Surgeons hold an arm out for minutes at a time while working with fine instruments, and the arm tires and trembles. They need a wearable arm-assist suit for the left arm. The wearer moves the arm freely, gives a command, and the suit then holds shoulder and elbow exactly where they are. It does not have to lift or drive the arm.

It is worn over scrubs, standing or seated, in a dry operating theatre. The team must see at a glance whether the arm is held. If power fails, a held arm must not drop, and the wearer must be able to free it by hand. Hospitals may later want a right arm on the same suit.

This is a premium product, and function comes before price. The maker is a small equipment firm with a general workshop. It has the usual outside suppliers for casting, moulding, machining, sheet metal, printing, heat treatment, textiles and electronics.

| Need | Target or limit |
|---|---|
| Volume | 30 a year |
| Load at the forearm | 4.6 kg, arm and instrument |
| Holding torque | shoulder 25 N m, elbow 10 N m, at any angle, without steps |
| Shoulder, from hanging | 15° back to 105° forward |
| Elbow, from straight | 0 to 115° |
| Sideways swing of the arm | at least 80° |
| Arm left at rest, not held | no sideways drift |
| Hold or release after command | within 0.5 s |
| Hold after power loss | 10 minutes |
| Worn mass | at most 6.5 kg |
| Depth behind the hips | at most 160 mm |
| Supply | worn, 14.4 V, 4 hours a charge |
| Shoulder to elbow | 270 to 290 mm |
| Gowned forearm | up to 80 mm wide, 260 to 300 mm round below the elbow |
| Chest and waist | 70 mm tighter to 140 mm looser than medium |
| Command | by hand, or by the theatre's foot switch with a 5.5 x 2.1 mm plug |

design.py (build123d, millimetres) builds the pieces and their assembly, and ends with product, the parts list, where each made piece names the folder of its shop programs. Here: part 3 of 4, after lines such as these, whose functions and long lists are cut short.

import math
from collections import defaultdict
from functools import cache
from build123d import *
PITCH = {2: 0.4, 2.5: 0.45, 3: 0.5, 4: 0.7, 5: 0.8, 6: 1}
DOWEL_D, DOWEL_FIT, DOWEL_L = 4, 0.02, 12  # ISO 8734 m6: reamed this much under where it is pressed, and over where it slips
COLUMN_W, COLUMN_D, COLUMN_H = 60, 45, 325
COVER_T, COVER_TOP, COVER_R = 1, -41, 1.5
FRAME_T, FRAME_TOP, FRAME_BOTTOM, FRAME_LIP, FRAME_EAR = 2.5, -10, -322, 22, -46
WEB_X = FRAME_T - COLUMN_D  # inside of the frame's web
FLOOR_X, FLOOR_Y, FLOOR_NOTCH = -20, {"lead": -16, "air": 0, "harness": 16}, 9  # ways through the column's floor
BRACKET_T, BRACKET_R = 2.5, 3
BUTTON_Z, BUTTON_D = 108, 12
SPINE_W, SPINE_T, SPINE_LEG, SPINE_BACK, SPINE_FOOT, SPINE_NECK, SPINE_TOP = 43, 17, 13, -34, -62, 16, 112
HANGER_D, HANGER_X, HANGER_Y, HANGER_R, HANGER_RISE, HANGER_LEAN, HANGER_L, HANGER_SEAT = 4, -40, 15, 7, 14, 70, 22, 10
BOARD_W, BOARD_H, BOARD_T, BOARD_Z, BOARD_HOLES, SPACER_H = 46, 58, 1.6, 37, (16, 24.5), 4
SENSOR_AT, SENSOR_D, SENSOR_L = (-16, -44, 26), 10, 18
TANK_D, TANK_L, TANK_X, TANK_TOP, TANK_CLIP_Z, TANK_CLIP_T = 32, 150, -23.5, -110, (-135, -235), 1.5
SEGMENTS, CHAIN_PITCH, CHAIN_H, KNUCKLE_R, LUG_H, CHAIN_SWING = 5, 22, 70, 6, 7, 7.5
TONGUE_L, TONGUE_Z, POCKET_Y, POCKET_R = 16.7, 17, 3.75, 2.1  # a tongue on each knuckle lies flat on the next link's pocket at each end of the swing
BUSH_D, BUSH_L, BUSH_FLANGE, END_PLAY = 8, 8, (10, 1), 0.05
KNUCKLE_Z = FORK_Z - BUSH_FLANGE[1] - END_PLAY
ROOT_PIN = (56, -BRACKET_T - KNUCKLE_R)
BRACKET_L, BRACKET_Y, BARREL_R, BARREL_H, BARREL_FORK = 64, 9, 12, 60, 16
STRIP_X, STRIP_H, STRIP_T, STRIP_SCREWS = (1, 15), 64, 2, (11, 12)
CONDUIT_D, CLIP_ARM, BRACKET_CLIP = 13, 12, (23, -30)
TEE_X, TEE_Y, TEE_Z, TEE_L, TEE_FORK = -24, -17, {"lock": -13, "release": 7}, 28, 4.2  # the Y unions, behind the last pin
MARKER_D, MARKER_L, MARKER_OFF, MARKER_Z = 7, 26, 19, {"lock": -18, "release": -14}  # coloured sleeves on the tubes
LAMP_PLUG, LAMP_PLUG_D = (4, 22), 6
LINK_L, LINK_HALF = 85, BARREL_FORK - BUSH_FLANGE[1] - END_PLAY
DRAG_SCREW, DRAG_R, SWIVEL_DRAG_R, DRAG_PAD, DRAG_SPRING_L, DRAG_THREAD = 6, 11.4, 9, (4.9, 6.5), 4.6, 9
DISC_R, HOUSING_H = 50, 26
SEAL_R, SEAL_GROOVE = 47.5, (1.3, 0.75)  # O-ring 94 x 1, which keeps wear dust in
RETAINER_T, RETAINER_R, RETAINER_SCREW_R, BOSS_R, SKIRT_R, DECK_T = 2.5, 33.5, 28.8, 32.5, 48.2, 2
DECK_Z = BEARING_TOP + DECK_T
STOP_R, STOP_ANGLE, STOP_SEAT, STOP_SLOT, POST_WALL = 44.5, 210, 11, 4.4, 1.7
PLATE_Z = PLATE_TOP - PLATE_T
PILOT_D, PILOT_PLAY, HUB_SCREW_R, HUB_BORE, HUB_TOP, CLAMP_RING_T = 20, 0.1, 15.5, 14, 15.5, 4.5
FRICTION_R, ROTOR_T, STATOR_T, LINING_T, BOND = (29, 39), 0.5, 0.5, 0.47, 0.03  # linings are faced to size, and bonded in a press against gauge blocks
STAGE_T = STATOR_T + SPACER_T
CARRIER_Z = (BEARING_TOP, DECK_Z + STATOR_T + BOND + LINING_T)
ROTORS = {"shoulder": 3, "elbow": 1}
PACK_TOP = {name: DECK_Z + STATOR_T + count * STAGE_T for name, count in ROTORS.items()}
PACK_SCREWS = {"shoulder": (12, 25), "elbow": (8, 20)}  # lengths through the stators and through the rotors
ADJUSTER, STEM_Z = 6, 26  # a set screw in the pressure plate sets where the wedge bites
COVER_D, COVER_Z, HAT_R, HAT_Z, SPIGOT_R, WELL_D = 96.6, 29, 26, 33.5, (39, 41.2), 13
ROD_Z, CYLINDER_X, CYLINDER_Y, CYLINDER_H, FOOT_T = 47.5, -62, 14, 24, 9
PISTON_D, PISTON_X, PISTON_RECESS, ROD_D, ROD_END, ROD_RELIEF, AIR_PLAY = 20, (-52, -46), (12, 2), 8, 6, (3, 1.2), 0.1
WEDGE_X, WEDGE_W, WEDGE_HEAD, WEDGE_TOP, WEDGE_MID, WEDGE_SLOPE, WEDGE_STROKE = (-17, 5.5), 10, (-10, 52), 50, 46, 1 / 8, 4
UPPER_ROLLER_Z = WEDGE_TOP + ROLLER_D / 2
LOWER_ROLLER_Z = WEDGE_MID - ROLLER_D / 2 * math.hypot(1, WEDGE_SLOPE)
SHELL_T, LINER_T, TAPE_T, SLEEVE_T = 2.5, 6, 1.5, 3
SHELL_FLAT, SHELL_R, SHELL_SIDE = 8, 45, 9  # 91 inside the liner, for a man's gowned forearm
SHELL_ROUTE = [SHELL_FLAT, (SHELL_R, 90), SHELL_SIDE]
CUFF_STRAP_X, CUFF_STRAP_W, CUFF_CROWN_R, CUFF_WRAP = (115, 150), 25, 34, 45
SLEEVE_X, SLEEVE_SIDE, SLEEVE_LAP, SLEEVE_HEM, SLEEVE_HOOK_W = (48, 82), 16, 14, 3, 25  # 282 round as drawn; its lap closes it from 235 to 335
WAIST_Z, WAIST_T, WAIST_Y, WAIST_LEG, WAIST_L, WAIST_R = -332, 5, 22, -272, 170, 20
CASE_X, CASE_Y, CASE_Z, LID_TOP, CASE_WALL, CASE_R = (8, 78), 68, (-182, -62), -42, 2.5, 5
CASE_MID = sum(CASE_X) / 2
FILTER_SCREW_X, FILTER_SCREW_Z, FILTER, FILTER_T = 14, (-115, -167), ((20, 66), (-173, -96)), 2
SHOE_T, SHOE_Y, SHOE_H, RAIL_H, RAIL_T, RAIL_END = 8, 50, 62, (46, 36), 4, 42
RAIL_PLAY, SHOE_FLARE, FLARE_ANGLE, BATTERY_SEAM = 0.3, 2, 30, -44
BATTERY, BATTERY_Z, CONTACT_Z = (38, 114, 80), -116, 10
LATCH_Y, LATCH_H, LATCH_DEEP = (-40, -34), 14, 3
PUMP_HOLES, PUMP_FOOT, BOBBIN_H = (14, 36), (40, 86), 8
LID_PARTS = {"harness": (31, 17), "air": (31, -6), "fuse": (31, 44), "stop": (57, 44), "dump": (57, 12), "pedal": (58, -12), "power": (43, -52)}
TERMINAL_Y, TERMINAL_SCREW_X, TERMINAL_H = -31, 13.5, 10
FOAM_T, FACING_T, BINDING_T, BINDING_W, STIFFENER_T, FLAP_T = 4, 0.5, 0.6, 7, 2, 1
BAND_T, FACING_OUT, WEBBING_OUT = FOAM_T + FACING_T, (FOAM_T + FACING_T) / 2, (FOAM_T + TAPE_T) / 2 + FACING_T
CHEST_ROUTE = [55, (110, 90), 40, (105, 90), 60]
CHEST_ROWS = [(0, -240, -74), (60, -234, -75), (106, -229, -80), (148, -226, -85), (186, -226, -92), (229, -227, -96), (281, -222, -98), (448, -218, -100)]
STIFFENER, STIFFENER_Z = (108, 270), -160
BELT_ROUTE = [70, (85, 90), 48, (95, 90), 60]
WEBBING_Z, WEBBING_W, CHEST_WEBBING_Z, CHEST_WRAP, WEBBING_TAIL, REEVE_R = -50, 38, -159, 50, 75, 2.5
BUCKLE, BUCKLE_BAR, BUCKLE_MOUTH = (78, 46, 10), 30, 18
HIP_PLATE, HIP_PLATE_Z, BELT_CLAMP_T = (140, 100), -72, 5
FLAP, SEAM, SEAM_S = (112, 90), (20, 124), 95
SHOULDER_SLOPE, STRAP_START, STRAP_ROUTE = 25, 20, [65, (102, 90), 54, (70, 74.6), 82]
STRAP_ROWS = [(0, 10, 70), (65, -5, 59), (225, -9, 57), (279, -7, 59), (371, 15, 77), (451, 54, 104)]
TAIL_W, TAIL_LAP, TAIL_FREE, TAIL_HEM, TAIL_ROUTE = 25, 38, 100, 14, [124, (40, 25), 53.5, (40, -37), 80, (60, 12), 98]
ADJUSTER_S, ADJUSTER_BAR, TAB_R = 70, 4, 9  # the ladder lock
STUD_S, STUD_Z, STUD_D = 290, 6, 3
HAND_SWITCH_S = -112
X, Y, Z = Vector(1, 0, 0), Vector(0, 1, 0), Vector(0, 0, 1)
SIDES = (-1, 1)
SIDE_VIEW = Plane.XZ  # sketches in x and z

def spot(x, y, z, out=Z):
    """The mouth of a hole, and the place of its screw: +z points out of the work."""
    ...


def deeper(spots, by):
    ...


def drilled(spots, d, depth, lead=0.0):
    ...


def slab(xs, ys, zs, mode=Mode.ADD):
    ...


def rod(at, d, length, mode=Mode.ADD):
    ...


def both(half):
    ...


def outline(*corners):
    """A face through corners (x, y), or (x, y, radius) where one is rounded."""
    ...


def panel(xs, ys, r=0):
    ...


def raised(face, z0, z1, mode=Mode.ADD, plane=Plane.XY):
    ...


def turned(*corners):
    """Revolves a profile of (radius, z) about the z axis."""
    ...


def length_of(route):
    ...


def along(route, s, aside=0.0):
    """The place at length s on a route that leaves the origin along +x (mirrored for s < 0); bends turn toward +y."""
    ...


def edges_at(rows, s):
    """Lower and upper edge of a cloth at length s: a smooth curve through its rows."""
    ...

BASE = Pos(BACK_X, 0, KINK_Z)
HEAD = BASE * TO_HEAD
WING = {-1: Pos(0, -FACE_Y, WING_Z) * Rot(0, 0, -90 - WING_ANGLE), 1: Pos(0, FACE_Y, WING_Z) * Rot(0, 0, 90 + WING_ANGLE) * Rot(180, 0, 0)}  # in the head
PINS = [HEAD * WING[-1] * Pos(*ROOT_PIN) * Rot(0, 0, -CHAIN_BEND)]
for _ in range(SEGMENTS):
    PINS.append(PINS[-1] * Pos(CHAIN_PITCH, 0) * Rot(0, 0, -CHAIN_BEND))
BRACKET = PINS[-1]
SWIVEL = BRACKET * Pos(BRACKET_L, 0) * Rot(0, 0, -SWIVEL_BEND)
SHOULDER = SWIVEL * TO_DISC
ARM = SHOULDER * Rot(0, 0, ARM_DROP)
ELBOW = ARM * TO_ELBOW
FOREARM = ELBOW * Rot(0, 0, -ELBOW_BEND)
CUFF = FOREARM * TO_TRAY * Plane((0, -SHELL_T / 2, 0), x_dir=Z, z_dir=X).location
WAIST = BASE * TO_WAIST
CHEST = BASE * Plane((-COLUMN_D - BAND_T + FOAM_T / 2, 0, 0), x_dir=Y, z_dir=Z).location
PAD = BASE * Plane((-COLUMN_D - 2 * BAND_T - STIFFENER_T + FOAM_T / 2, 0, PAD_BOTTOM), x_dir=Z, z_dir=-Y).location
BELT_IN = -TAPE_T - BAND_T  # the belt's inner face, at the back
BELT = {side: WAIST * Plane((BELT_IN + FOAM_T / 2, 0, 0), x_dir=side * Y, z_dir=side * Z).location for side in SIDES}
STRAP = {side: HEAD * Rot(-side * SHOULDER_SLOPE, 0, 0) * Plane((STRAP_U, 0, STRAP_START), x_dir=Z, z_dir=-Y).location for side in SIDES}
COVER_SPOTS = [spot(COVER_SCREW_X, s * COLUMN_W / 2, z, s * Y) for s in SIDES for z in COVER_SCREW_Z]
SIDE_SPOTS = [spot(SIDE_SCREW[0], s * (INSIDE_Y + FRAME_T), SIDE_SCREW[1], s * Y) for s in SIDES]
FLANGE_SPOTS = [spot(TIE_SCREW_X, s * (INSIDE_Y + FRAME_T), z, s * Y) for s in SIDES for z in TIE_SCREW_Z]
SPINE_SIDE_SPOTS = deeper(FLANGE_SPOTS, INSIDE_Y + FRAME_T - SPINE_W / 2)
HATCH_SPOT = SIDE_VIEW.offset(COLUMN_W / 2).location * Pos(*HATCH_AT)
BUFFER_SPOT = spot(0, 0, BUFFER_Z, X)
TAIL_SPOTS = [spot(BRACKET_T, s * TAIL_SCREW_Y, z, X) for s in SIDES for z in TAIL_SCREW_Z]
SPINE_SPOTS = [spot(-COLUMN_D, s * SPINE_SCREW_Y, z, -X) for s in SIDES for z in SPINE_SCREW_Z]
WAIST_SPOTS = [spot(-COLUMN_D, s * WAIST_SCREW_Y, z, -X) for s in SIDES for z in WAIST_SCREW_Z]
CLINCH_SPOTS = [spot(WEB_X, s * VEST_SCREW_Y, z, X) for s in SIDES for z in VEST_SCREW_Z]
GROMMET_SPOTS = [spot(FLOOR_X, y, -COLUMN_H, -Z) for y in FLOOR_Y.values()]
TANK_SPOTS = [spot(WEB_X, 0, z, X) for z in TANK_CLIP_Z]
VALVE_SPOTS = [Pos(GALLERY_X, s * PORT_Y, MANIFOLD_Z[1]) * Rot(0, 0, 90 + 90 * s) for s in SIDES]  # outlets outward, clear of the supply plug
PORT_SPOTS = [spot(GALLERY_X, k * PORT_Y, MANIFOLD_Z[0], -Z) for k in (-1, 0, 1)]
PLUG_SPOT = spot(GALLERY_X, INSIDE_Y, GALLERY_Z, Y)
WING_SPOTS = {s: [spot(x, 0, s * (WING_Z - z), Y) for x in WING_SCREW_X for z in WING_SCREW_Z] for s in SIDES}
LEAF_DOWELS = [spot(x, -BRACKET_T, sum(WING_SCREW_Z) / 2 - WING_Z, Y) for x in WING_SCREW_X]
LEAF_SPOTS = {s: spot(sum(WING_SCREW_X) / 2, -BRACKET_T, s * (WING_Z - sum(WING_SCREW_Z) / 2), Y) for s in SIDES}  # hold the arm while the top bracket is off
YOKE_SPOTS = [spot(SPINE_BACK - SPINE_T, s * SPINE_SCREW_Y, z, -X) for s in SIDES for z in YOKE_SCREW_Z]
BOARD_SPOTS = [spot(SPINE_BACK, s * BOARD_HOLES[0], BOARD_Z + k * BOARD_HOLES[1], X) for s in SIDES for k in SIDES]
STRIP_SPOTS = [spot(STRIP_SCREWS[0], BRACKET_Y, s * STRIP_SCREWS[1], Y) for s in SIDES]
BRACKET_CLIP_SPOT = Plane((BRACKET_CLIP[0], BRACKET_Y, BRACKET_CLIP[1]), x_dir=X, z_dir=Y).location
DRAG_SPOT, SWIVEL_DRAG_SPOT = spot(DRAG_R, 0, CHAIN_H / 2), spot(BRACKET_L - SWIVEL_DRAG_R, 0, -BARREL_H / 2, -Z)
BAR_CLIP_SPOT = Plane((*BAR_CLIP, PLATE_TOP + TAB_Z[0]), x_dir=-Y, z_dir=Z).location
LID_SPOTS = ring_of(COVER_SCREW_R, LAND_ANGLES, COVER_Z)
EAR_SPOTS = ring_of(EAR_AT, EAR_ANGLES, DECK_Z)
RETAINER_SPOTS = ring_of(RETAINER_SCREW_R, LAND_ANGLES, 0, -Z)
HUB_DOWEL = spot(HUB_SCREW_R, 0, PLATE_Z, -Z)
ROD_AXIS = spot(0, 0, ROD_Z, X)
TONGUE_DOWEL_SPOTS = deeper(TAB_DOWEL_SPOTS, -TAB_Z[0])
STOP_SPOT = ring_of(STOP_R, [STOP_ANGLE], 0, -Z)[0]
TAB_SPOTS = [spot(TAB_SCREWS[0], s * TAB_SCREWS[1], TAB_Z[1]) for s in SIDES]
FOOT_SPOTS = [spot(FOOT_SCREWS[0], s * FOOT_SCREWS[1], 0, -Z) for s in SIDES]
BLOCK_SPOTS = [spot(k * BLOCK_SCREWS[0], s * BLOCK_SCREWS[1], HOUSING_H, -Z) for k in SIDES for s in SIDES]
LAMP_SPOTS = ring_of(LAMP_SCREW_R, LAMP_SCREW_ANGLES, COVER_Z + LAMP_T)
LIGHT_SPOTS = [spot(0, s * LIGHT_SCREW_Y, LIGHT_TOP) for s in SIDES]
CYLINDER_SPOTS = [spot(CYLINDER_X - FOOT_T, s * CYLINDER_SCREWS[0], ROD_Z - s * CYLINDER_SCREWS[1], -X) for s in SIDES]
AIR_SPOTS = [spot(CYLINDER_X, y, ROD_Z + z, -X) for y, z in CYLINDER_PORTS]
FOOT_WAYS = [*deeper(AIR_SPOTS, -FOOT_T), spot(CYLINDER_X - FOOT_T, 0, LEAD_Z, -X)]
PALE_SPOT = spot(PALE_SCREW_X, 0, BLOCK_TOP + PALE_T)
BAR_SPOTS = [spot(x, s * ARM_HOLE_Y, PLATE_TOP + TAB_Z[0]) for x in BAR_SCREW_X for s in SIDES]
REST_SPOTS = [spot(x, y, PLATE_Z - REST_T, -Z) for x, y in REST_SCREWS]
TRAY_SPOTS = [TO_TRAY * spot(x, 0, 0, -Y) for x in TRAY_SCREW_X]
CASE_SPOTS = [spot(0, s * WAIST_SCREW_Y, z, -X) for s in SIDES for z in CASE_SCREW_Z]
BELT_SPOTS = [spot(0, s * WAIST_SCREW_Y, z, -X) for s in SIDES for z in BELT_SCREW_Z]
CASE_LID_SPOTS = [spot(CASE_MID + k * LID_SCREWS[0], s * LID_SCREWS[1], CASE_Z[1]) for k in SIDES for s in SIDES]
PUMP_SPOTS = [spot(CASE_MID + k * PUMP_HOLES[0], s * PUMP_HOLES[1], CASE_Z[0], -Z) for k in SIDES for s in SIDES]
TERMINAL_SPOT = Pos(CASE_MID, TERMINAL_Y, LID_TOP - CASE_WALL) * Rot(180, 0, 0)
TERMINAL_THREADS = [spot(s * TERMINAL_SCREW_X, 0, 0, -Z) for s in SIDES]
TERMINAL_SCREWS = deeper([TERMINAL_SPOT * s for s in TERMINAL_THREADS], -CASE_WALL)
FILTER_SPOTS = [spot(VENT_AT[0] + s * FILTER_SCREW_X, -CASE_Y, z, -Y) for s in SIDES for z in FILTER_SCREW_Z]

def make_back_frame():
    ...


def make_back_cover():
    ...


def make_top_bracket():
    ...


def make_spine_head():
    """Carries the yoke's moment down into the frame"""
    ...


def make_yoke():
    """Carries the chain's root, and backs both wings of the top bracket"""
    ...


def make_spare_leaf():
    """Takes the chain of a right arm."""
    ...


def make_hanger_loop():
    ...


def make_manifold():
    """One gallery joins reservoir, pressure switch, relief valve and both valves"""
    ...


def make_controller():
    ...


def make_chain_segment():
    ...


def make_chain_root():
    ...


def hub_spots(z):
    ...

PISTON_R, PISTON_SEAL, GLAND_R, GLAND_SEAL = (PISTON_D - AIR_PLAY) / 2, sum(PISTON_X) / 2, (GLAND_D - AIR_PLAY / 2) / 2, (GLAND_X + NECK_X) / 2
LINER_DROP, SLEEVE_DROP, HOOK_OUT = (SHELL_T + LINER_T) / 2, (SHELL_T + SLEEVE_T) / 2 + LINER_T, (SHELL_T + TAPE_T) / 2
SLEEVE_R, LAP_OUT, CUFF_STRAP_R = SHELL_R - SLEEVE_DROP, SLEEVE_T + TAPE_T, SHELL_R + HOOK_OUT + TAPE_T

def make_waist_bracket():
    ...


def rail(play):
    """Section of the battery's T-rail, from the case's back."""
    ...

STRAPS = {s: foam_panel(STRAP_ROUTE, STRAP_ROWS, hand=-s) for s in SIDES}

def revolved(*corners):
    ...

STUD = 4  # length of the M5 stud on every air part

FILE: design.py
def panel_part(thread, head, height, below):
    """A button or fuse holder that a nut holds in its panel."""
    return revolved((0, -below), (thread / 2, -below), (thread / 2, 0), (head / 2, 0), (head / 2, height, min(height, head) / 3), (0, height))


def stop_button():
    return revolved((0, -28), (8, -28), (8, 0), (9.5, 0), (9.5, 3), (6, 3), (6, 6), (9, 6), (9, 11, 3), (0, 11))


def bulkhead_union():
    return revolved((2, -16), (6, -16), (6, 0), (7.5, 0), (7.5, 4), (4.5, 4), (4.5, 11), (2, 11))


def gland():
    return revolved((3.3, -8), (6, -8), (6, 0), (8, 0), (8, 3.5), (6, 3.5), (6, 5.5), (8, 5.5), (8, 17), (6, 22), (3.3, 22))


@cache
def rocker_switch():
    with BuildPart() as p:
        slab(both(9.5), both(6.35), (-11, 0))
        slab(both(3.9), both(2.4), (-17, -11))
        slab(both(10.5), both(7.5), (0, 2))
        raised(outline((-8, 2), (8, 2), (8, 5), (0, 3), (-8, 3)), -5, 5, plane=SIDE_VIEW)
    return p.part


PUMP_AXIS, PUMP_OUT = 24, (0, 32, 66)


@cache
def pump():
    with BuildPart() as p:
        raised(panel(both(PUMP_FOOT[0] / 2), both(PUMP_FOOT[1] / 2), 3), 0, 6)
        rod(spot(0, -52, PUMP_AXIS, Y), 38, 66)
        raised(panel(both(20), (12, 52), 5), 6, 56)
        rod(Pos(*PUMP_OUT) * Pos(0, 0, -10), 8, 10)
        drilled([Pos(*PUMP_OUT)], 4, 9)
        drilled([spot(k * PUMP_HOLES[0], s * PUMP_HOLES[1], 0, -Z) for k in SIDES for s in SIDES], 3, 8)
    return p.part


def bobbin():
    return revolved((1.5, 0), (4, 0), (4, BOBBIN_H), (1.5, BOBBIN_H), (1.5, BOBBIN_H + 6), (0, BOBBIN_H + 6), (0, 5), (1.5, 5))


@cache
def battery():
    start = CASE_X[1] + SHOE_T + 0.1
    with BuildPart() as p:
        slab((start, start + BATTERY[0]), both(BATTERY[1] / 2), (BATTERY_Z - BATTERY[2] / 2, BATTERY_Z + BATTERY[2] / 2))
        fillet(p.edges().filter_by(Axis.Y), 13)
        fillet(p.edges().filter_by(Plane.XZ), 4)
        with BuildSketch(SIDE_VIEW.offset(-BATTERY_SEAM)), Locations((start + BATTERY[0] / 2, BATTERY_Z)):  # the seam of its end cap
            Rectangle(BATTERY[0] + 1, BATTERY[2] + 1)
            RectangleRounded(BATTERY[0] - 1.2, BATTERY[2] - 1.2, 12.4, mode=Mode.SUBTRACT)
        extrude(amount=0.8, mode=Mode.SUBTRACT)
        raised(rail(0), -RAIL_END, SHOE_Y, plane=SIDE_VIEW)
        latch = outline((0.3, LATCH_Y[0]), (-0.6, LATCH_Y[0]), (-0.6, LATCH_Y[0] + 2), (0.3, LATCH_Y[1]))  # it springs 2.5 into its pocket, and is drawn pressed in
        raised(Pos(CASE_X[1], 0) * latch, BATTERY_Z - LATCH_H / 2, BATTERY_Z + LATCH_H / 2)
        raised(panel((start + 5, start + 17), (BATTERY_Z - 28, BATTERY_Z + 2), 3), BATTERY[1] / 2 - 1, BATTERY[1] / 2 + 1.5, plane=SIDE_VIEW)  # its release key
    return p.part


@cache
def battery_contact():
    with BuildPart() as p:
        slab((0, RAIL_T), (0, 6), both(6))
    return p.part


@cache
def terminal_block():
    with BuildPart() as p:
        slab(both(18), both(8), (0, TERMINAL_H))
        drilled(TERMINAL_THREADS, 3, 8)
    return p.part


DUMP_L, DUMP_PORT = 26, 2.8


@cache
def dump_valve():
    with BuildPart() as p:
        turned((0, -DUMP_L), (6, -DUMP_L), (6, 0), (7.5, 0), (7.5, 3), (4, 3), (4, 5), (10, 5), (10, 12, 2), (0, 12))
        drilled([spot(0, s * DUMP_PORT, -DUMP_L, -Z) for s in SIDES], 4, 10)
    return p.part


def buckle_end(s):
    """The two bars through which the webbing is reeved."""
    end, half, t = BUCKLE[0] / 2, BUCKLE[1] / 2, BUCKLE[2]
    raised(panel((s * (BUCKLE_MOUTH + 0.2), s * end), both(half), 2), 0, t)
    slab((s * (BUCKLE_BAR - 5), s * end), both(WEBBING_W / 2 + 0.5), (0, t), Mode.SUBTRACT)
    rod(spot(s * BUCKLE_BAR, 1 - half, TAPE_T / 2 + REEVE_R, Y), 2 * REEVE_R - TAPE_T, 2 * half - 2)
    slab((s * (end - 4), s * end), both(half - 2), (TAPE_T + 2 * REEVE_R, t))


@cache
def buckle():
    half, t = BUCKLE[1] / 2, BUCKLE[2]
    with BuildPart() as p:
        buckle_end(-1)
        slab((-BUCKLE_MOUTH - 3, BUCKLE_MOUTH), both(half), (0, t))
        slab(both(BUCKLE_MOUTH), both(half - 2), (2, t - 2), Mode.SUBTRACT)
        for s in SIDES:
            raised(panel((-14, 4), (s * 15, s * 28), 3), 0, t, Mode.SUBTRACT)
    return p.part


@cache
def buckle_plug():
    half, t = BUCKLE[1] / 2, BUCKLE[2]
    with BuildPart() as p:
        buckle_end(1)
        slab((-10, BUCKLE_MOUTH + 1), both(3), (2.2, t - 2.2))
        for s in SIDES:
            prong = [(BUCKLE_MOUTH + 1, 2.2), (3.9, 2.2), (3.9, 0.5), (-6, 0.5), (-13, 5), (BUCKLE_MOUTH + 1, 5)]
            raised(outline(*((x, s * (half - y)) for x, y in prong)), 2.2, t - 2.2)
    return p.part


@cache
def strap_adjuster():
    half, tail = TAIL_W / 2 + 0.5, -2 * REEVE_R - TAPE_T / 2
    with BuildPart() as p:
        for s in SIDES:
            raised(panel((-10, 18), (tail - 2.5, TAPE_T / 2), 2), *sorted((s * half, s * (half + 3))))
            rod(Pos(s * ADJUSTER_BAR, -REEVE_R, -half), 2 * REEVE_R - TAPE_T, 2 * half)
        slab((10, 16), (tail - 2.5, tail), both(half))
    return p.part


def stud_cap():
    return revolved((0, -TAPE_T - 1), (STUD_D / 2, -TAPE_T - 1), (STUD_D / 2, 0), (4, 0), (4, 1.4, 1.2), (0, 1.4))


HAND_SWITCH_TOP = 62


@cache
def hand_switch():
    with BuildPart() as p:
        raised(panel(both(9), (BAND_T / 2, BAND_T / 2 + 13), 4), -20, HAND_SWITCH_TOP)
        slab(both(5), (-BAND_T / 2 - 1.5, BAND_T), (1, 3))
        slab(both(5), (-BAND_T / 2 - 1.5, -BAND_T / 2), (-20, 1))
        rod(spot(0, BAND_T / 2, 45, -Y), 9, 2)
    return p.part


# ---------------------------------------------------------------- what goes where, in the order of assembly
places, catalogue, bodies, joins = defaultdict(list), {}, defaultdict(list), []
SCREW_KINDS = {"ISO4762": "Cap screw", "ISO7380": "Button screw", "ISO7045": "Pan screw", "ISO10642": "Countersunk screw", "ISO4026": "Plug screw"}


def heading(frame, way):
    return [round(v, 6) for v in (frame * Pos(way)).position - frame.position]


def point(frame, *at):
    return [round(v, 3) for v in (frame * Pos(*at)).position]


class Stage:
    """What is put together at one bench, step by step."""

    def __init__(self, name="", body="frame"):
        self.name, self.body, self.steps = name, body, []

    def copy(self, piece, place, body=None):
        places[piece].append(place)
        bodies[body or self.body].append(name := f"{piece}-{len(places[piece])}")
        return name

    def step(self, copies, frame, way, travel):
        self.steps.append({"put": copies, "from": heading(frame, way), "travel": travel} if self.steps else {"put": copies})

    def put(self, piece, place, way=Z, travel=60, body=None, **held):
        """Puts one copy, which comes from "way" in its own frame. held: join = the copy, or copies, that it is joined to."""
        name = self.copy(piece, place, body)
        self.step([name], place, way, travel)
        for join, others in held.items():
            joins.extend([name, other, join] for other in ([others] if isinstance(others, str) else others))
        return name

    def screws(self, standard, size, length, frame, spots, body=None, reach=4):
        piece = f"{SCREW_KINDS[standard]} M{size}x{length}"
        catalogue[piece] = {"bought": f"{standard} M{size}x{length}", "finish": "stainless steel"}
        for s in spots:
            self.put(piece, frame * s, travel=length + reach, body=body)

    def mount(self, group, frame, way, travel):
        self.steps.append({"group": group.name, "steps": group.steps})
        self.step(["@" + group.name], frame, way, travel)


def back_unit(main):
    frame = main.put("Back frame", BASE)
    for s in CLINCH_SPOTS:
        main.put("Clinch nut M4", BASE * s, press=frame)
    for s in deeper(COVER_SPOTS, COVER_T + FRAME_T):
        main.put("Clinch nut M3", BASE * s * Rot(180, 0, 0), travel=10, press=frame)
    spine = main.put("Spine head", BASE, X)
    main.screws("ISO7380", 5, 12, BASE, SPINE_SPOTS)
    for s in SPINE_SIDE_SPOTS:
        main.step([main.copy("Frame spacer", BASE * s)], BASE, X, 40)
    main.screws("ISO7380", 4, 14, BASE, FLANGE_SPOTS)
    main.put("Waist bracket", BASE, X)
    for s in WAIST_SPOTS:
        main.put("Washer M4", BASE * s, travel=10)
    main.screws("ISO7380", 4, 8, BASE, deeper(WAIST_SPOTS, -0.8))
    clips = [main.put("Reservoir clip", BASE * Plane((WEB_X, 0, z), x_dir=Y, z_dir=X).location) for z in TANK_CLIP_Z]
    main.screws("ISO7380", 2.5, 4, BASE, deeper(TANK_SPOTS, -TANK_CLIP_T))
    tank = Stage("reservoir")
    top = BASE * Pos(TANK_X, 0, TANK_TOP)
    tank.put("Reservoir", top, clamp=clips)
    for end in (top, top * Pos(0, 0, -TANK_L) * Rot(180, 0, 0)):
        tank.put("Straight fitting", end, travel=20)
    main.mount(tank, BASE, X, 60)
    air = Stage("manifold")
    air.put("Manifold", BASE)
    air.screws("ISO4026", 5, 5, BASE, [PLUG_SPOT])  # set in thread sealant
    for piece, port in zip(("Relief valve", "Pressure switch", "Straight fitting"), PORT_SPOTS):
        air.put(piece, BASE * port, travel=20)
    for piece, seat in zip(("Lock valve", "Release valve"), VALVE_SPOTS):
        air.put(piece, BASE * seat, travel=20)
    yoke = main.put("Yoke", HEAD, X)
    for s in deeper(LEAF_DOWELS, DOWEL_L + 0.5):
        main.put("Dowel", HEAD * WING[-1] * s, travel=15, press=yoke)
    main.screws("ISO10642", 5, 25, HEAD, YOKE_SPOTS)
    for s in BOARD_SPOTS:
        main.put("Board spacer", HEAD * s)
    main.put("Controller", CONTROLLER)
    main.screws("ISO7380", 3, 10, HEAD, deeper(BOARD_SPOTS, -SPACER_H - BOARD_T))
    main.mount(air, BASE, X, 60)
    main.screws("ISO7380", 4, 8, BASE, SIDE_SPOTS)
    cover = Stage("back cover")
    shell = cover.put("Back cover", BASE)
    for s in GROMMET_SPOTS:
        cover.put("Grommet", BASE * s, travel=10)
    cover.put("Lead stop", BASE * Pos(FLOOR_X, FLOOR_Y["lead"], COVER_T + 2 - COLUMN_H), travel=10)  # it grips the hand switch's lead, and takes a pull on it to the floor
    cover.put("Reservoir buffer", BASE * BUFFER_SPOT * Pos(0, 0, -COVER_T), -Z, 10)
    cover.screws("ISO7380", 3, 5, BASE, [BUFFER_SPOT])
    main.mount(cover, BASE, X, 60)
    main.put("Hatch cap", BASE * HATCH_SPOT, travel=10, snap=shell)
    main.screws("ISO7380", 3, 5, BASE, COVER_SPOTS)
    root = Stage("chain root")
    bushed(root, root.put("Chain root", HEAD * WING[-1]), HEAD * WING[-1] * Pos(*ROOT_PIN), KNUCKLE_Z)
    main.mount(root, HEAD * WING[-1], Y, 40)
    main.put("Spare leaf", HEAD * WING[1], Y)
    main.screws("ISO10642", 4, 12, HEAD, [WING[s] * LEAF_SPOTS[s] for s in SIDES])
    head = Stage("top bracket")
    head.put("Top bracket", HEAD)
    head.put("Mode button", HEAD * spot(0, 0, BUTTON_Z, X), travel=30)
    head.put("Panel nut M12", HEAD * spot(-BRACKET_T, 0, BUTTON_Z, -X), travel=30)
    main.mount(head, HEAD, X, 60)
    main.screws("ISO7380", 4, 14, HEAD, [WING[s] * w for s in SIDES for w in WING_SPOTS[s]])
    main.screws("ISO7380", 4, 8, BASE, TAIL_SPOTS)
    main.put("Lock sensor", HEAD * Pos(*SENSOR_AT), -Y, 20)
    main.put("Hanger loop", HEAD * Pos(HANGER_X, 0, SPINE_TOP), glue=spine)


def bushed(stage, knuckle, axis, half):
    for turn in (0, 180):
        stage.put("Flanged bush", axis * Rot(turn, 0, 0) * Pos(0, 0, half + BUSH_FLANGE[1]), travel=15, press=knuckle)


def dowelled(stage, link, joint, body=None):
    for s in deeper(TONGUE_DOWEL_SPOTS, DOWEL_L + 0.2):
        stage.put("Dowel", joint * s, travel=15, body=body, press=link)


def pinned(main, piece, axis, span, body):
    main.put(piece, axis, travel=span + 10, body=body)
    for turn in (0, 180):
        main.put("Pin clip", axis * Rot(turn, 0, 0) * Pos(0, 0, span / 2 + END_PLAY) * Rot(0, 0, 90 if turn else -90), -X, 12, body)


def braked(main, face, body):
    """Puts a drag pad on that face of a hinge, with its springs and screw."""
    pad = main.put("Drag pad", face, travel=25, body=body)
    main.put("Drag spring", face * Pos(0, 0, DRAG_PAD[1]), travel=20, body=body)
    main.put("Drag screw", face * Pos(0, 0, DRAG_PAD[1] + DRAG_SPRING_L + 6), travel=15, body=body)
    return pad


def marker(line):
    """The foot of an elbow tube's sleeve, over the conduit's mouth."""
    return Pos(BRACKET_CLIP[0] + CLIP_ARM + (MARKER_D + 1.4) / 2 * (1 if line == "release" else -1), BRACKET_Y + CONDUIT_D / 2 + 2, MARKER_Z[line])


def chain(main):
    """Returns the drag pads, from the root outward."""
    pads = []
    for k, axis in enumerate(PINS[:-1], 1):
        link = Stage(f"segment {k}", f"segment {k}")
        bushed(link, link.put("Chain segment", axis), axis * Pos(CHAIN_PITCH, 0), KNUCKLE_Z)
        main.mount(link, axis, X, 30)
        pinned(main, "Chain pin", axis, CHAIN_H, link.body)
        pads.append(braked(main, axis * Pos(DRAG_R, 0, TONGUE_Z), link.body))
    bracket = Stage("bracket", "bracket")
    bracket.put("Shoulder bracket", BRACKET)
    bracket.put("Bracket strip", BRACKET, Y)
    bracket.screws("ISO7380", 3, 6, BRACKET, deeper(STRIP_SPOTS, -STRIP_T))
    bracket.put("Conduit clip", BRACKET * BRACKET_CLIP_SPOT)
    bracket.screws("ISO7380", 3, 6, BRACKET, deeper([BRACKET_CLIP_SPOT], -1))
    main.mount(bracket, BRACKET, X, 30)
    pinned(main, "Chain pin", BRACKET, CHAIN_H, "bracket")
    pads.append(braked(main, BRACKET * Pos(DRAG_R, 0, TONGUE_Z), "bracket"))
    link = Stage("shoulder link", "shoulder")
    bushed(link, knuckle := link.put("Shoulder link", SWIVEL), SWIVEL, LINK_HALF)
    dowelled(link, knuckle, SHOULDER)
    main.mount(link, BRACKET, X, 40)
    pinned(main, "Swivel pin", BRACKET * Pos(BRACKET_L, 0), BARREL_H, "bracket")
    pads.append(braked(main, BRACKET * SWIVEL_DRAG_SPOT * Pos(0, 0, LINK_HALF - BARREL_H / 2), "bracket"))
    for line, colour in (("release", "White"), ("lock", "Blue")):
        main.put(f"{colour} tee", BRACKET * Pos(TEE_X, TEE_Y, TEE_Z[line]), -Y, 20, "bracket")
        main.put(f"{colour} sleeve", BRACKET * marker(line), Y, 20, "bracket")
    return pads

def friction_pack(joint, name, at, plate_at, moving, works):
    """Stacks the plates, and screws the stators to the housing and the rotors to the link plate."""
    count = ROTORS[name]
    joint.put("Disc carrier", plate_at * Pos(0, 0, CARRIER_Z[0]), body=moving)
    for k in range(count + 1):
        lined, seat = Stage(f"{name} lined plate {k + 1}", joint.body), at * Pos(0, 0, DECK_Z + k * STAGE_T)
        stator = lined.put("Stator plate", seat)
        if k:
            works["lining"] = lined.put("Lining", seat * Pos(0, 0, -BOND - LINING_T), -Z, 10, glue=stator)
        if k < count:
            lined.put("Lining", seat * Pos(0, 0, STATOR_T + BOND), Z, 10, glue=stator)
        joint.mount(lined, at, Z, 40)
        if k < count:
            for s in deeper(EAR_SPOTS, -STATOR_T - k * STAGE_T):
                joint.put("Stator spacer", at * s, travel=20)
            rotor_at = plate_at * Pos(0, 0, CARRIER_Z[1] + k * STAGE_T)
            works["rotor"] = joint.put("Rotor disc", rotor_at, body=moving)
            joint.put("Rotor spacer" if k < count - 1 else "Clamp ring", rotor_at * Pos(0, 0, ROTOR_T), body=moving)
    ear_screw, hub_screw = PACK_SCREWS[name]
    joint.screws("ISO10642", 4, hub_screw, rotor_at, hub_spots(ROTOR_T + CLAMP_RING_T), moving)
    joint.screws("ISO4762", 3, ear_screw, at, deeper(EAR_SPOTS, DECK_Z - PACK_TOP[name]))
    # With the wedge out, the adjuster (it has a locking patch) is run in until the pack drags, and half a turn back. A turn more frees the joint whatever the wedge does
    bell = Stage(f"{name} bell", joint.body)
    bell.put(f"{name.capitalize()} pressure plate", at, glue=stator)
    bell.put("Adjuster screw", at * spot(0, 0, STEM_Z - 8, -Z), travel=12)
    joint.mount(bell, at, Z, 40)


def lock_cylinder(name, at, fixed, works):
    """Builds the cylinder, with its wedge."""
    drive, piston, gland = Stage(f"{name} cylinder", fixed), Stage(f"{name} piston", f"{name} wedge"), Stage(f"{name} gland", fixed)
    axis = at * ROD_AXIS
    gland.put("Cylinder gland", axis)
    for ring in ("Gland seal", "Rod seal"):
        gland.put(ring, axis * Pos(0, 0, GLAND_SEAL), travel=10)
    works["rod"] = piston.put("Cylinder rod", axis)
    piston.put("Piston seal", axis * Pos(0, 0, PISTON_SEAL), -Z, 10)
    works["wedge spring"] = piston.put("Wedge spring", axis * Pos(0, 0, PISTON_X[1]), travel=40, body=fixed)
    piston.mount(gland, axis, Z, 25)
    works["wedge"] = piston.put("Wedge", at, X, 20)
    works["cylinder"] = drive.put("Cylinder body", at)
    drive.mount(piston, axis, Z, 40)
    return drive


def roller(stage, place, way, travel):
    caged = Stage(f"{stage.name} roller", stage.body)
    name = caged.put("Roller", place)
    caged.put("Needle cage", place, travel=15)
    stage.mount(caged, place, way, travel)
    return name


def disc_joint(main, name, at, plate, plate_at, fixed, moving):
    """Builds one joint, screws it to its link, and returns the copies that work in it. Its screws in metal are set in thread locker."""
    joint, hub, cover, block, plunger = (Stage(f"{name} {part}", body) for part, body in (("joint", fixed), ("hub", moving), ("cover", fixed), ("block", fixed), ("plunger", f"{name} plunger")))
    works = {"housing": (housing := joint.put("Joint housing", at))}
    works["stop"] = joint.put("Stop dowel", at * STOP_SPOT * Pos(0, 0, -STOP_SEAT), travel=15, press=housing)
    seat = at * Pos(0, 0, RETAINER_T)
    joint.step([joint.copy("Bearing outer ring", seat), joint.copy("Bearing inner ring", seat, moving)], seat, -Z, 20)
    joint.put("Bearing retainer", at, -Z, 20)
    joint.screws("ISO10642", 3, 8, at, RETAINER_SPOTS)
    works["plate"] = hub.put(plate, plate_at)
    hub.put("Hub dowel", plate_at * HUB_DOWEL * Pos(0, 0, -8), travel=15, press=works["plate"])
    hub.put("Hub plug", plate_at * spot(0, 0, PLATE_Z, -Z), travel=10, press=hub.put("Hub", plate_at))
    joint.mount(hub, at, -Z, 40)
    friction_pack(joint, name, at, plate_at, moving, works)
    joint.put("Cover seal", at * Pos(0, 0, HOUSING_H - SEAL_GROOVE[1] / 2), travel=20)

    body = block.put("Lock block", at)
    roller(block, at * Pos(0, 0, UPPER_ROLLER_Z) * Rot(90, 0, 0), -Y, 40)
    block.put("Block dowel", at * spot(0, -16, UPPER_ROLLER_Z, Y), travel=40, press=body)
    fork = plunger.put("Plunger", at)
    works["roller"] = roller(plunger, at * Pos(0, 0, LOWER_ROLLER_Z) * Rot(90, 0, 0), Y, 20)
    plunger.put("Plunger dowel", at * spot(0, -8, LOWER_ROLLER_Z, Y), travel=25, press=fork)
    cover.put("Joint cover", at)
    works["spring"] = cover.put("Return spring", at * Pos(0, 0, COVER_Z), travel=20)
    cover.mount(plunger, at, Z, 30)
    cover.mount(block, at, Z, 30)
    cover.screws("ISO10642", 3, 14, at, BLOCK_SPOTS)
    joint.mount(cover, at, Z, 40)
    joint.screws("ISO7380", 3, 8, at, LID_SPOTS)
    joint.put("Lamp board", at * Pos(0, 0, COVER_Z))  # its pigtail's small plug is passed through foot and bush, and plugged in, while the board lies open
    joint.screws("ISO7045", 2, 4, at, LAMP_SPOTS)
    joint.put("Light cover", at)
    joint.screws("ISO7380", 3, 6, at, LIGHT_SPOTS)

    joint.mount(lock_cylinder(name, at, fixed, works), at, -X, 60)
    joint.put("Lead bush", at * FOOT_WAYS[-1], travel=15, press=joint.put("Cylinder foot", at, -X, 30))
    joint.screws("ISO4762", 3, 55, at, CYLINDER_SPOTS)
    for s, mark in zip(AIR_SPOTS, ("White sleeve", "Air indicator")):
        joint.put("Straight fitting", at * s, travel=25)
        joint.put(mark, at * s * Pos(0, 0, MARKER_OFF), travel=10)
    joint.put("Lamp plug", at * FOOT_WAYS[-1] * Pos(0, 0, LAMP_PLUG[0]), travel=10)  # here the joint comes off its lead
    main.mount(joint, at, Z, 60)
    main.screws("ISO4762", 4, 16, at, TAB_SPOTS, fixed)
    main.screws("ISO10642", 4, 25, at, FOOT_SPOTS, fixed)
    main.put("Cylinder cover", at, body=fixed)
    main.screws("ISO7380", 3, 6, at, [PALE_SPOT], fixed)
    return works


def upper_arm(main):
    dowelled(main, main.put("Upper arm bar", ARM, body="upper arm"), ELBOW, "upper arm")
    main.screws("ISO7380", 4, 10, ARM, BAR_SPOTS, "upper arm")
    main.put("Conduit clip", ARM * BAR_CLIP_SPOT, body="upper arm")
    main.screws("ISO7380", 3, 6, ARM, deeper([BAR_CLIP_SPOT], -1), "upper arm")


def forearm(main):
    main.put("Elbow rest", FOREARM, -Z, body="forearm")
    main.screws("ISO7380", 4, 10, FOREARM, REST_SPOTS, "forearm")
    shell = main.put("Cuff shell", CUFF, Y, 20, "forearm")
    main.screws("ISO7380", 3, 6, FOREARM, deeper(TRAY_SPOTS, -SHELL_T), "forearm")
    liner = main.put("Cuff liner", CUFF * Pos(0, LINER_DROP), Y, 70, "forearm", glue=shell)
    band, crown = Stage("elbow band", "forearm"), CUFF * Pos(0, SHELL_R + SLEEVE_SIDE + SLEEVE_R) * Rot(0, 0, 180)
    wrap = band.put("Elbow band", crown, glue=liner)
    band.put("Elbow band binding", crown, sew=wrap)
    band.put("Band hook tape", crown * Pos(SLEEVE_HEM + 1, -LAP_OUT / 2, sum(SLEEVE_X) / 2), sew=wrap)
    main.mount(band, CUFF, Y, 100)
    for x in CUFF_STRAP_X:  # each strap is sewn to one hook tape, and is pressed on the other by hand
        hooks = [main.put("Cuff hook tape", CUFF * Pos(0, 0, x) * Rot(0, turn, 0) * along(SHELL_ROUTE, length_of(SHELL_ROUTE), -HOOK_OUT) * Rot(0, 180, 0), -Y, 20, "forearm", glue=shell) for turn in (0, 180)]
        main.put("Cuff strap", CUFF * Pos(0, SHELL_R + SHELL_SIDE + CUFF_CROWN_R, x) * Rot(0, 0, 180), Z, 80, "forearm", sew=hooks[0])


def waist_unit(main):
    unit, lid = Stage("waist unit"), Stage("waist lid")
    case = unit.put("Waist case", WAIST)
    for s in CASE_LID_SPOTS:
        unit.put("Insert M3", WAIST * s, travel=10, press=case)
    for s in deeper(CASE_SPOTS, WAIST_T):
        unit.put("Insert M4", WAIST * s, travel=10, press=case)
    for s in SIDES:
        unit.put("Battery contact", WAIST * Pos(CASE_X[1], RAIL_END, BATTERY_Z + s * CONTACT_Z), -Y, 110, glue=case)
    unit.put("Vent filter", WAIST, Y, 20)
    unit.screws("ISO7380", 3, 10, WAIST, FILTER_SPOTS)
    for s in deeper(FILTER_SPOTS, CASE_WALL + FILTER_T):
        unit.steps.append({"put": [unit.copy("Lock nut M3", WAIST * s * Rot(180, 0, 0))], "path": [heading(WAIST, 20 * Y), heading(WAIST, 130 * Z)]})
    sprung = Stage("pump")
    sprung.put("Pump", PUMP)
    for s in deeper(PUMP_SPOTS, CASE_WALL):
        sprung.put("Pump mount", WAIST * s * Rot(180, 0, 0), -Z, 10)
    unit.mount(sprung, WAIST, Z, 130)
    unit.screws("ISO7380", 3, 6, WAIST, PUMP_SPOTS)  # with a locking patch
    top = lid.put("Waist lid", WAIST)
    for key, piece, nut_piece in (("harness", "Cable gland", "Gland nut"), ("air", "Bulkhead union", "Panel nut M12"), ("fuse", "Fuse holder", "Panel nut M12"), ("stop", "Stop button", "Panel nut M16"),
                                  ("dump", "Dump valve", "Panel nut M12"), ("pedal", "Pedal socket", "Panel nut M8")):
        lid.put(piece, on_lid(key), travel=45)
        lid.put(nut_piece, on_lid(key) * Pos(0, 0, -CASE_WALL) * Rot(180, 0, 0), travel=45)
    lid.put("Power switch", on_lid("power"), travel=30, snap=top)
    lid.put("Terminal block", WAIST * TERMINAL_SPOT, travel=30)
    lid.screws("ISO7380", 3, 8, WAIST, TERMINAL_SCREWS)
    unit.mount(lid, WAIST, Z, 40)
    unit.screws("ISO4762", 3, 6, WAIST, deeper(CASE_LID_SPOTS, -3))
    main.mount(unit, WAIST, X, 80)
    main.screws("ISO7380", 4, 10, WAIST, CASE_SPOTS)
    main.put("Battery", WAIST, -Y, 130, snap=case)


def on_lid(key):
    return WAIST * Pos(*LID_PARTS[key], LID_TOP)


def facing_forward(frame, x, z):
    return frame * Plane((x, 0, z), x_dir=-Y, z_dir=-X).location


def bound(stage, piece, trim, place, way, faced=True):
    """Faces and binds a foam panel, and adds it. Returns its inner and its outer layer."""
    edged = Stage(piece.lower())
    inner = outer = edged.put(piece, place)
    if faced:
        outer = edged.put(f"{trim} facing", place * Pos(0, -FACING_OUT), Z, 20, sew=inner)
    edged.put(f"{trim} binding", place, Y, 20, sew=inner)
    stage.mount(edged, place, way, 40)
    return inner, outer


def sewn(*pairs):
    joins.extend([a, b, "sew"] for a, b in pairs)


def buckled(stage, place):
    """Reeves the two ends of a band's webbing through a buckle's halves."""
    stage.step([stage.copy(piece, place) for piece in ("Buckle plug", "Buckle")], place, Z, 30)


def hanging_from(side):
    """The place of the webbing that hangs from a shoulder strap's end."""
    lap = STRAP_ROWS[-1][0] - TAIL_LAP
    end = STRAP[side] * along(STRAP_ROUTE, lap, -WEBBING_OUT) * Pos(0, 0, sum(STRAPS[side].edges(lap + TAIL_LAP / 2)) / 2)
    return Plane(end.position, x_dir=-Z, z_dir=(-Z).cross(Vector(heading(end, Y)))).location


def hip_belt(main):
    belt = Stage("belt")
    plate = belt.put("Hip stiffener", facing_forward(WAIST, BELT_IN, HIP_PLATE_Z))
    foams, facings = zip(*(bound(belt, f"{hand} belt", f"{hand} belt", BELT[s], -Y) for s, hand in zip(SIDES, ("Left", "Right"))))
    pad, _ = bound(belt, "Hip pad", "Hip pad", BELT[1] * Pos(0, FOAM_T + STIFFENER_T), Y, faced=False)
    sewn(*((foam, plate) for foam in (*foams, pad)))
    for s, facing in zip(SIDES, facings):
        belt.put("Seam tape", BELT[s] * along(BELT_ROUTE, SEAM_S, -FACING_OUT - FACING_T) * Pos(0, 0, s * WEBBING_Z), -Y, 10, sew=facing)
    belt.put("Belt clamp", facing_forward(WAIST, BELT_IN + BELT_CLAMP_T, WEBBING_Z), -Z, 20, glue=plate)
    tape = belt.put("Waist webbing", BELT[1] * Pos(0, -WEBBING_OUT, WEBBING_Z), Z, 150, sew=facings)
    front = BELT_IN + FOAM_T - along(BELT_ROUTE, length_of(BELT_ROUTE)).position.Y
    buckled(belt, facing_forward(WAIST, front - BAND_T, WEBBING_Z))
    belt.put("Closure flap", facing_forward(WAIST, front + FLAP_T, WEBBING_Z), -Z, 30, sew=foams[0])
    main.mount(belt, WAIST, -X, 20)
    for s in deeper(BELT_SPOTS, BELT_IN - STIFFENER_T):
        main.put("Washer M4", WAIST * s, travel=10)
    main.screws("ISO7380", 4, 14, WAIST, deeper(BELT_SPOTS, BELT_IN - STIFFENER_T - 0.8))
    return tape


def vest(main, waist):
    top = Stage("vest")
    plate = top.put("Back stiffener", facing_forward(BASE, -COLUMN_D - BAND_T, STIFFENER_Z))
    band, facing = bound(top, "Chest band", "Chest", CHEST, -Y)
    lumbar, _ = bound(top, "Lumbar panel", "Lumbar", CHEST, -Y)
    pad, backing = bound(top, "Back pad", "Back pad", PAD, Y)
    straps = [bound(top, f"{hand} shoulder strap", f"{hand} strap", STRAP[s], Y)[1] for s, hand in zip(SIDES, ("Left", "Right"))]
    sewn((band, plate), (lumbar, plate), (backing, plate), *((strap, pad) for strap in straps))
    start = length_of(CHEST_ROUTE[:-1]) - length_of([(CHEST_ROUTE[-2][0], CHEST_WRAP)])
    for turn in (180, 0):
        side = CHEST * Pos(0, 0, CHEST_WEBBING_Z) * Rot(0, turn, 0)
        top.put("Seam tape", side * along(CHEST_ROUTE, SEAM_S, -FACING_OUT - FACING_T), -Y, 10, sew=facing)
        top.put("Chest webbing", side * along(CHEST_ROUTE, start, -WEBBING_OUT), -Y, 20, sew=facing)
    front = -COLUMN_D - FACING_T - along(CHEST_ROUTE, length_of(CHEST_ROUTE)).position.Y
    buckled(top, facing_forward(BASE, front - BAND_T, CHEST_WEBBING_Z))
    top.put("Closure flap", facing_forward(BASE, front + FLAP_T, CHEST_WEBBING_Z), -Z, 30, sew=band)
    for s in deeper(CLINCH_SPOTS, FRAME_T + BAND_T):
        top.put("Vest spacer", BASE * s, travel=10)
    main.mount(top, BASE, -X, 20)
    main.screws("ISO7380", 4, 12, BASE, [s * Pos(0, 0, -FRAME_T - BAND_T - STIFFENER_T) * Rot(180, 0, 0) for s in CLINCH_SPOTS])
    for s, strap in zip(SIDES, straps):
        place = hanging_from(s)
        tail, lower = Stage(f"{strap.lower()} webbing"), place * Pos(ADJUSTER_S + ADJUSTER_BAR, 0)
        lock = tail.put("Strap adjuster", place * Pos(ADJUSTER_S, 0))
        tail.put("Adjuster tab", place, -X, 20, sew=[lock, strap])
        tail.put("Shoulder webbing", lower * Pos(TAIL_FREE, -2 * REEVE_R) * Rot(0, 0, 180), -X, 20, tie=lock, sew=waist)
        for k in SIDES:
            stud = lower * along(TAIL_ROUTE, STUD_S) * spot(0, -TAPE_T / 2, k * STUD_Z, -Y)
            tail.put("Stud back", stud, -Z, 10, press=tail.put("Stud cap", stud, travel=10))
        main.mount(tail, place, -Y, 40)
    main.put("Hand switch", HAND_SWITCH, travel=30, clamp="Chest binding-1")


CONTROLLER = HEAD * Plane((SPINE_BACK + SPACER_H, 0, BOARD_Z), x_dir=Y, z_dir=X).location
PUMP = WAIST * Pos(CASE_MID, 0, CASE_Z[0] + CASE_WALL + BOBBIN_H)
HAND_SWITCH = CHEST * along(CHEST_ROUTE, HAND_SWITCH_S, -FACING_T / 2) * Pos(0, 0, edges_at(CHEST_ROWS, HAND_SWITCH_S)[1])

line = Stage()
back_unit(line)
drag_pads = chain(line)
works = {"shoulder": disc_joint(line, "shoulder", SHOULDER, "Upper arm plate", ARM, "shoulder", "upper arm")}
upper_arm(line)
works["elbow"] = disc_joint(line, "elbow", ELBOW, "Forearm plate", FOREARM, "upper arm", "forearm")
forearm(line)
waist_unit(line)
vest(line, hip_belt(line))


# ---------------------------------------------------------------- the pieces
def made(material, finish):
    return {"material": material, "finish": finish}


def bought(name, finish, grams=None, material=None, threads=None):
    return {"bought": name, "finish": finish} | {k: v for k, v in (("grams", grams), ("material", material), ("threads", threads)) if v}


def thread(male, d, pitch, at, length):
    return {"male": male, "d": d, "pitch": pitch, "from": point(at, 0, 0, 0), "to": point(at, 0, 0, -length)}


ALLOY, STRONG, SHEET = "aluminium 6061-T6", "aluminium 7075-T6", "aluminium 5052-H32"
BLACK, PALE, CLOTH, BLUE, CREAM = "#1c1c1f anodised aluminium", "#d4d4d8 anodised aluminium", "#202024 rubber", "#1f46c8 rubber", "#e6dcb4 plastic"
AIR_STUD = [thread(True, 5, PITCH[5], Pos(), STUD)]
BEARING = "crossed-roller ring 40 x 51 x 5, preloaded, 2.7 kN static, 60 N m of tilt"
SIDE_RELEASE = "side-release buckle for 38 mm webbing, adjustable at both ends"
pieces = {
    "Back frame": made(SHEET, BLACK), "Back cover": made(SHEET, BLACK), "Top bracket": made(SHEET, PALE), "Waist bracket": made(ALLOY, BLACK),
    "Spine head": made(ALLOY, BLACK), "Yoke": made(STRONG, BLACK), "Spare leaf": made(ALLOY, BLACK), "Manifold": made(ALLOY, BLACK),
    "Hanger loop": made("stainless steel 304", "stainless steel"), "Controller": made("FR4", "#1c4fa8 plastic"),
    "Chain root": made(STRONG, BLACK), "Chain segment": made(ALLOY, "#2c2d2c anodised aluminium"), "Shoulder bracket": made(ALLOY, BLACK), "Bracket strip": made(SHEET, "#3a3b3a anodised aluminium"), "Shoulder link": made(STRONG, BLACK),
    "Chain pin": made("stainless steel 420", "stainless steel"), "Swivel pin": made("stainless steel 420", "stainless steel"), "Drag pad": made("brass C360", "brass"),
    "Joint housing": made(ALLOY, BLACK), "Hub": made(STRONG, "aluminium"), "Disc carrier": made(STRONG, "aluminium"), "Joint cover": made(ALLOY, "aluminium"),
    "Bearing retainer": made(ALLOY, BLACK), "Rotor spacer": made(ALLOY, "aluminium"), "Clamp ring": made(STRONG, "aluminium"),
    "Cylinder body": made(ALLOY, "aluminium"), "Cylinder rod": made(STRONG, "#4a4a46 anodised aluminium") | {"threads": [thread(True, 4, PITCH[4], spot(0, 0, WEDGE_X[0], -Z), ROD_END)]},
    "Cylinder gland": made("acetal (POM)", "white plastic"), "Wedge spring": made("stainless steel 304", "stainless steel"),
    "Shoulder pressure plate": made(STRONG, "aluminium"), "Elbow pressure plate": made(STRONG, "aluminium"),
    "Stator plate": made("stainless spring steel 301", "stainless steel"), "Rotor disc": made("stainless spring steel 301", "stainless steel"),
    "Lining": made("phenolic laminate", "#6b4226 plastic"),  # a phenolic clutch lining, friction 0.3 dry
    "Lock block": made(ALLOY, BLACK), "Wedge": made("tool steel O1", "steel") | {"threads": [thread(False, 4, PITCH[4], spot(WEDGE_X[0], 0, ROD_Z, -X), 6.5)]},
    "Roller": made("tool steel O1", "steel"), "Plunger": made(STRONG, "#4a4a46 anodised aluminium"), "Return spring": made("stainless steel 304", "stainless steel"),
    "Lamp board": made("FR4", "white plastic"), "Light cover": made("resin", "#c4d6ff plastic"), "Cylinder foot": made(ALLOY, "aluminium"), "Cylinder cover": made(SHEET, PALE),
    "Upper arm plate": made(ALLOY, BLACK), "Upper arm bar": made(ALLOY, BLACK), "Forearm plate": made(ALLOY, BLACK), "Elbow rest": made(SHEET, BLACK),
    "Cuff shell": made("PC", CREAM), "Cuff liner": made("foam", "#d9c4a0 rubber"), "Elbow band": made("foam", "#8a8a92 rubber"),
    "Cuff strap": made("fabric", "#e6dcb4 rubber"), "Cuff hook tape": made("fabric", "#e6dcb4 rubber"), "Band hook tape": made("fabric", "#8a8a92 rubber"),
    "Waist case": made("PA12", "#18181a plastic"), "Waist lid": made("PA12", "#18181a plastic"), "Vent filter": made("felt", "black rubber"),
    "Back stiffener": made("PC", "black plastic"), "Hip stiffener": made("PC", "black plastic"), "Belt clamp": made(ALLOY, BLACK),
    **{name: made("foam", CLOTH) for name in ("Chest band", "Lumbar panel", "Back pad", "Hip pad", "Left belt", "Right belt", "Left shoulder strap", "Right shoulder strap")},
    **{f"{name} facing": made("fabric", CLOTH) for name in ("Chest", "Lumbar", "Back pad", "Left belt", "Right belt", "Left strap", "Right strap")},
    **{name: made("fabric", "#2c2c2e rubber") for name in ("Waist webbing", "Chest webbing", "Shoulder webbing", "Adjuster tab", "Seam tape", "Closure flap")},
}
for name, piece in pieces.items():
    piece["folder"] = name.lower().replace(" ", "_")
pieces |= catalogue | {
    "Clinch nut M3": {"bought": "CLINCH M3"}, "Clinch nut M4": {"bought": "CLINCH M4"}, "Washer M4": {"bought": "ISO7089 M4", "finish": "stainless steel"},
    "Insert M3": {"bought": "INSERT M3x4"}, "Insert M4": {"bought": "INSERT M4x6"}, "Pin clip": {"bought": "DIN6799 4", "finish": "stainless steel"},
    **{name: bought(f"hardened dowel ISO 8734 {size}", "steel", material="bearing steel 100Cr6")
       for name, size in (("Dowel", "4 x 12"), ("Stop dowel", "4 x 16"), ("Hub dowel", "4 x 8"), ("Block dowel", "3 x 32"), ("Plunger dowel", "3 x 16"))},
    "Bearing inner ring": bought(BEARING, "steel", 13, "bearing steel 100Cr6"), "Bearing outer ring": bought(BEARING, "steel", 14, "bearing steel 100Cr6"),
    "Needle cage": bought("needle roller cage K 3 x 5 x 9, greased", "steel", 0.4, "bearing steel 100Cr6"),
    "Cover seal": {"bought": "ORING 94x1"}, "Piston seal": {"bought": "ORING 17x1.5"}, "Gland seal": {"bought": "ORING 18x1.5"}, "Rod seal": {"bought": "ORING 8x1.5"},
    "Adjuster screw": {"bought": "ISO4026 M6x8", "finish": "blackened steel"}, "Drag screw": {"bought": "ISO4026 M6x6", "finish": "blackened steel"},
    "Lock nut M3": {"bought": "ISO10511 M3", "finish": "stainless steel"}, "Pedal socket": {"bought": "JACK 5.5x2.1"},
    **{f"{name} binding": bought("woven nylon binding tape 20 mm, cut to length", BLUE, grams, "fabric")
       for name, grams in (("Chest", 9), ("Lumbar", 3), ("Back pad", 5), ("Hip pad", 3), ("Left belt", 5), ("Right belt", 5), ("Left strap", 4.5), ("Right strap", 4.5))},
    "Elbow band binding": bought("elastic binding tape 10 mm, cut to length", "#3c8cd0 rubber", 2, "fabric"),
    "Cable gland": {"bought": "GLAND M12", "finish": "black plastic"}, "Power switch": {"bought": "SWITCH rocker"},
    "Drag spring": bought("stack of disc springs 4.75 x 2.4 x 0.25, three nests of six, 4.9 free, 560 N at 4.6", "steel", 0.5, "spring steel"),
    "Stator spacer": bought("precision spacer 3.2 x 6 x 1.5", "stainless steel", 0.24, "stainless steel 304"),
    "Frame spacer": bought("aluminium spacer 4.3 x 8 x 5", "aluminium", 0.5, ALLOY),
    "Hatch cap": bought("rectangular rubber blanking grommet 16 x 21", "black rubber", 2, "rubber EPDM"),
    "Hub plug": bought("rubber blanking plug for a 14 mm hole", "black rubber", 0.6, "rubber EPDM"),
    "Reservoir buffer": bought("rubber buffer 10 x 6.5, M3 socket", "black rubber", 1, "rubber NR", [thread(False, 3, PITCH[3], Pos(), 5)]),
    "Flanged bush": bought("flanged polymer plain bush 6 x 8 x 8, flange 10 x 1, 80 MPa", "dark grey plastic", 0.3, "PA6-GF30"),  # a fibre-filled bearing polyamide
    "Board spacer": bought("nylon spacer 3.2 x 6 x 4", "white plastic", 0.1, "PA6"),
    "Vest spacer": bought("nylon spacer 4.2 x 8 x 4.5", "black plastic", 0.2, "PA6"),
    "Lead bush": bought("rubber cable bush, bore 6, for a 9 mm hole", "black rubber", 0.4, "rubber EPDM"),
    "Lead stop": bought("strain-relief collar for a 3.5 mm lead", "black plastic", 0.4, "PA6"),
    "Pump mount": bought("rubber bobbin 8 x 8, M3 stud and M3 socket", "black rubber", 1.5, "rubber NR", [thread(True, 3, PITCH[3], spot(0, 0, BOBBIN_H, -Z), 6), thread(False, 3, PITCH[3], spot(0, 0, 0, -Z), 5)]),
    "Grommet": bought("rubber grommet 7 x 11 x 1", "black rubber", 0.5, "rubber EPDM"),
    "Straight fitting": bought("push-in fitting M5, 4 mm tube", "nickel", 3, "brass C360", AIR_STUD),
    **{f"{name} tee": bought(f"push-in Y union, 4 mm tube, {name.lower()}", f"{colour} plastic", 3, "PBT-GF30") for name, colour in (("White", "white"), ("Blue", "#3c9be6"))},
    **{f"{name} sleeve": bought(f"silicone sleeve 4 x 7 x 26, {name.lower()}", f"{colour} rubber", 0.8, "silicone") for name, colour in (("White", "white"), ("Blue", "#3c9be6"))},
    "Lamp plug": bought("keyed in-line plug and socket on a pigtail, 2 ways, 30 V 1 A", "black plastic", 1.5, "PA6"),
    "Lock sensor": bought("in-line pressure switch 0.4 MPa, 4 mm tube, 24 V 0.1 A", "white plastic", 6, "PBT-GF30"),
    "Air indicator": bought("in-line air indicator 12 x 26, 4 mm tube, orange band in view at 0.4 MPa and hidden by 0.35 MPa, spring to order", "#ff7a1a plastic", 5, "PC"),  # drawn as held
    "Dump valve": bought("in-line hand dump valve, push to vent, both ports always open to each other, M12, 4 mm tube, 1 MPa", "white plastic", 12, "PBT-GF30", [thread(True, 12, 1, Pos(), 12)]),
    "Conduit clip": bought("P-clip 13 mm", "stainless steel", 3, "stainless steel 304"),
    **{name: bought(f"3/2 direct-acting solenoid air valve, normally {rest}, 0.7 MPa, 12 to 17 V 0.5 W, M5 inlet, 4 mm outlet", "white plastic", 16, "PBT-GF30", AIR_STUD) for name, rest in (("Lock valve", "open"), ("Release valve", "closed"))},
    "Pressure switch": bought("pressure switch 0.5 MPa, M5, 24 V 0.5 A", "brass", 18, "brass C360", AIR_STUD),
    "Relief valve": bought("relief valve 0.6 MPa with manual dump, M5", "brass", 8, "brass C360", AIR_STUD),
    "Reservoir": bought("air reservoir 0.1 litre, 1 MPa, 32 x 150, M5 ports", "aluminium", 65, "aluminium 6063-T6", [thread(False, 5, PITCH[5], s, 5) for s in (Pos(), spot(0, 0, -TANK_L, -Z))]),
    "Reservoir clip": bought("spring clip for 32 mm tube", "black plastic", 3, "PA6") | {"flexible": True},
    "Mode button": bought("lit push button 12 mm, 24 V 0.5 A", "#5aa0f0 plastic", 7, "PC", [thread(True, 12, 1, Pos(), 12)]),
    "Stop button": bought("latching stop button 16 mm, normally closed, 24 V 5 A", "#c0281e plastic", 14, "PC", [thread(True, 16, 1, Pos(), 12)]),
    "Fuse holder": bought("panel fuse holder 5 x 20 with slow fuse 2.5 A", "black plastic", 7, "PA6", [thread(True, 12, 1, Pos(), 12)]),
    "Bulkhead union": bought("push-in bulkhead union M12, 4 mm tube", "white plastic", 9, "PBT-GF30", [thread(True, 12, 1, Pos(), 12)]),
    "Panel nut M12": bought("panel nut M12 x 1", "nickel", 1.4, "brass C360", [thread(False, 12, 1, Pos(0, 0, 3), 3)]),
    "Panel nut M8": bought("panel nut M8 x 1", "nickel", 0.8, "brass C360", [thread(False, 8, 1, Pos(0, 0, 3), 3)]),
    "Panel nut M16": bought("panel nut M16 x 1", "nickel", 3, "brass C360", [thread(False, 16, 1, Pos(0, 0, 3), 3)]),
    "Gland nut": bought("gland lock nut M12 x 1.5", "black plastic", 1, "PA6", [thread(False, 12, 1.5, Pos(0, 0, 4.5), 4.5)]),
    "Pump": bought("air pump with motor and check valve, 12 to 17 V 20 W, 0.6 MPa, 3 l/min", "dark grey plastic", 260, "PA6-GF30", [thread(False, 3, PITCH[3], spot(k * PUMP_HOLES[0], s * PUMP_HOLES[1], 0, -Z), 6) for k in SIDES for s in SIDES]),
    "Battery": bought("slide-on lithium-ion battery 14.4 V 3 Ah with protection circuit and thermistor", "#262224 plastic", 500, "PC-ABS"),
    "Battery contact": bought("sprung contact for the slide-on battery, 20 A", "nickel", 2, "phosphor bronze"),
    "Terminal block": bought("terminal block, 6 ways, 10 A", "white plastic", 10, "PA6", [thread(False, 3, PITCH[3], s, 8) for s in TERMINAL_THREADS]),
    "Buckle": bought(SIDE_RELEASE, "black plastic", 9, "acetal (POM)"), "Buckle plug": bought(SIDE_RELEASE, "black plastic", 7, "acetal (POM)"),
    "Strap adjuster": bought("ladder lock for 25 mm webbing", "black plastic", 4, "acetal (POM)"),
    "Stud cap": bought("press stud 8 mm, cap", "nickel", 0.6, "brass C260"), "Stud back": bought("press stud 8 mm, socket", "nickel", 0.3, "brass C260"),
    "Hand switch": bought("hand switch with belt clip, 24 V 0.1 A", "black plastic", 22, "ABS"),
}

if __name__ == "__main__":
    assembly = Compound(children=[
        *[at * make_back_frame() for at in places["Back frame"]],  # Back frame
        *[at * make_back_cover() for at in places["Back cover"]],  # Back cover
        *[at * make_top_bracket() for at in places["Top bracket"]],  # Top bracket
        *[at * make_waist_bracket() for at in places["Waist bracket"]],  # Waist bracket
        *[at * make_spine_head() for at in places["Spine head"]],  # Spine head
        *[at * make_yoke() for at in places["Yoke"]],  # Yoke
        *[at * make_spare_leaf() for at in places["Spare leaf"]],  # Spare leaf
        *[at * make_manifold() for at in places["Manifold"]],  # Manifold
        *[at * make_hanger_loop() for at in places["Hanger loop"]],  # Hanger loop
        *[at * make_controller() for at in places["Controller"]],  # Controller
        *[at * make_chain_root() for at in places["Chain root"]],  # Chain root
        *[at * make_chain_segment() for at in places["Chain segment"]],  # Chain segment
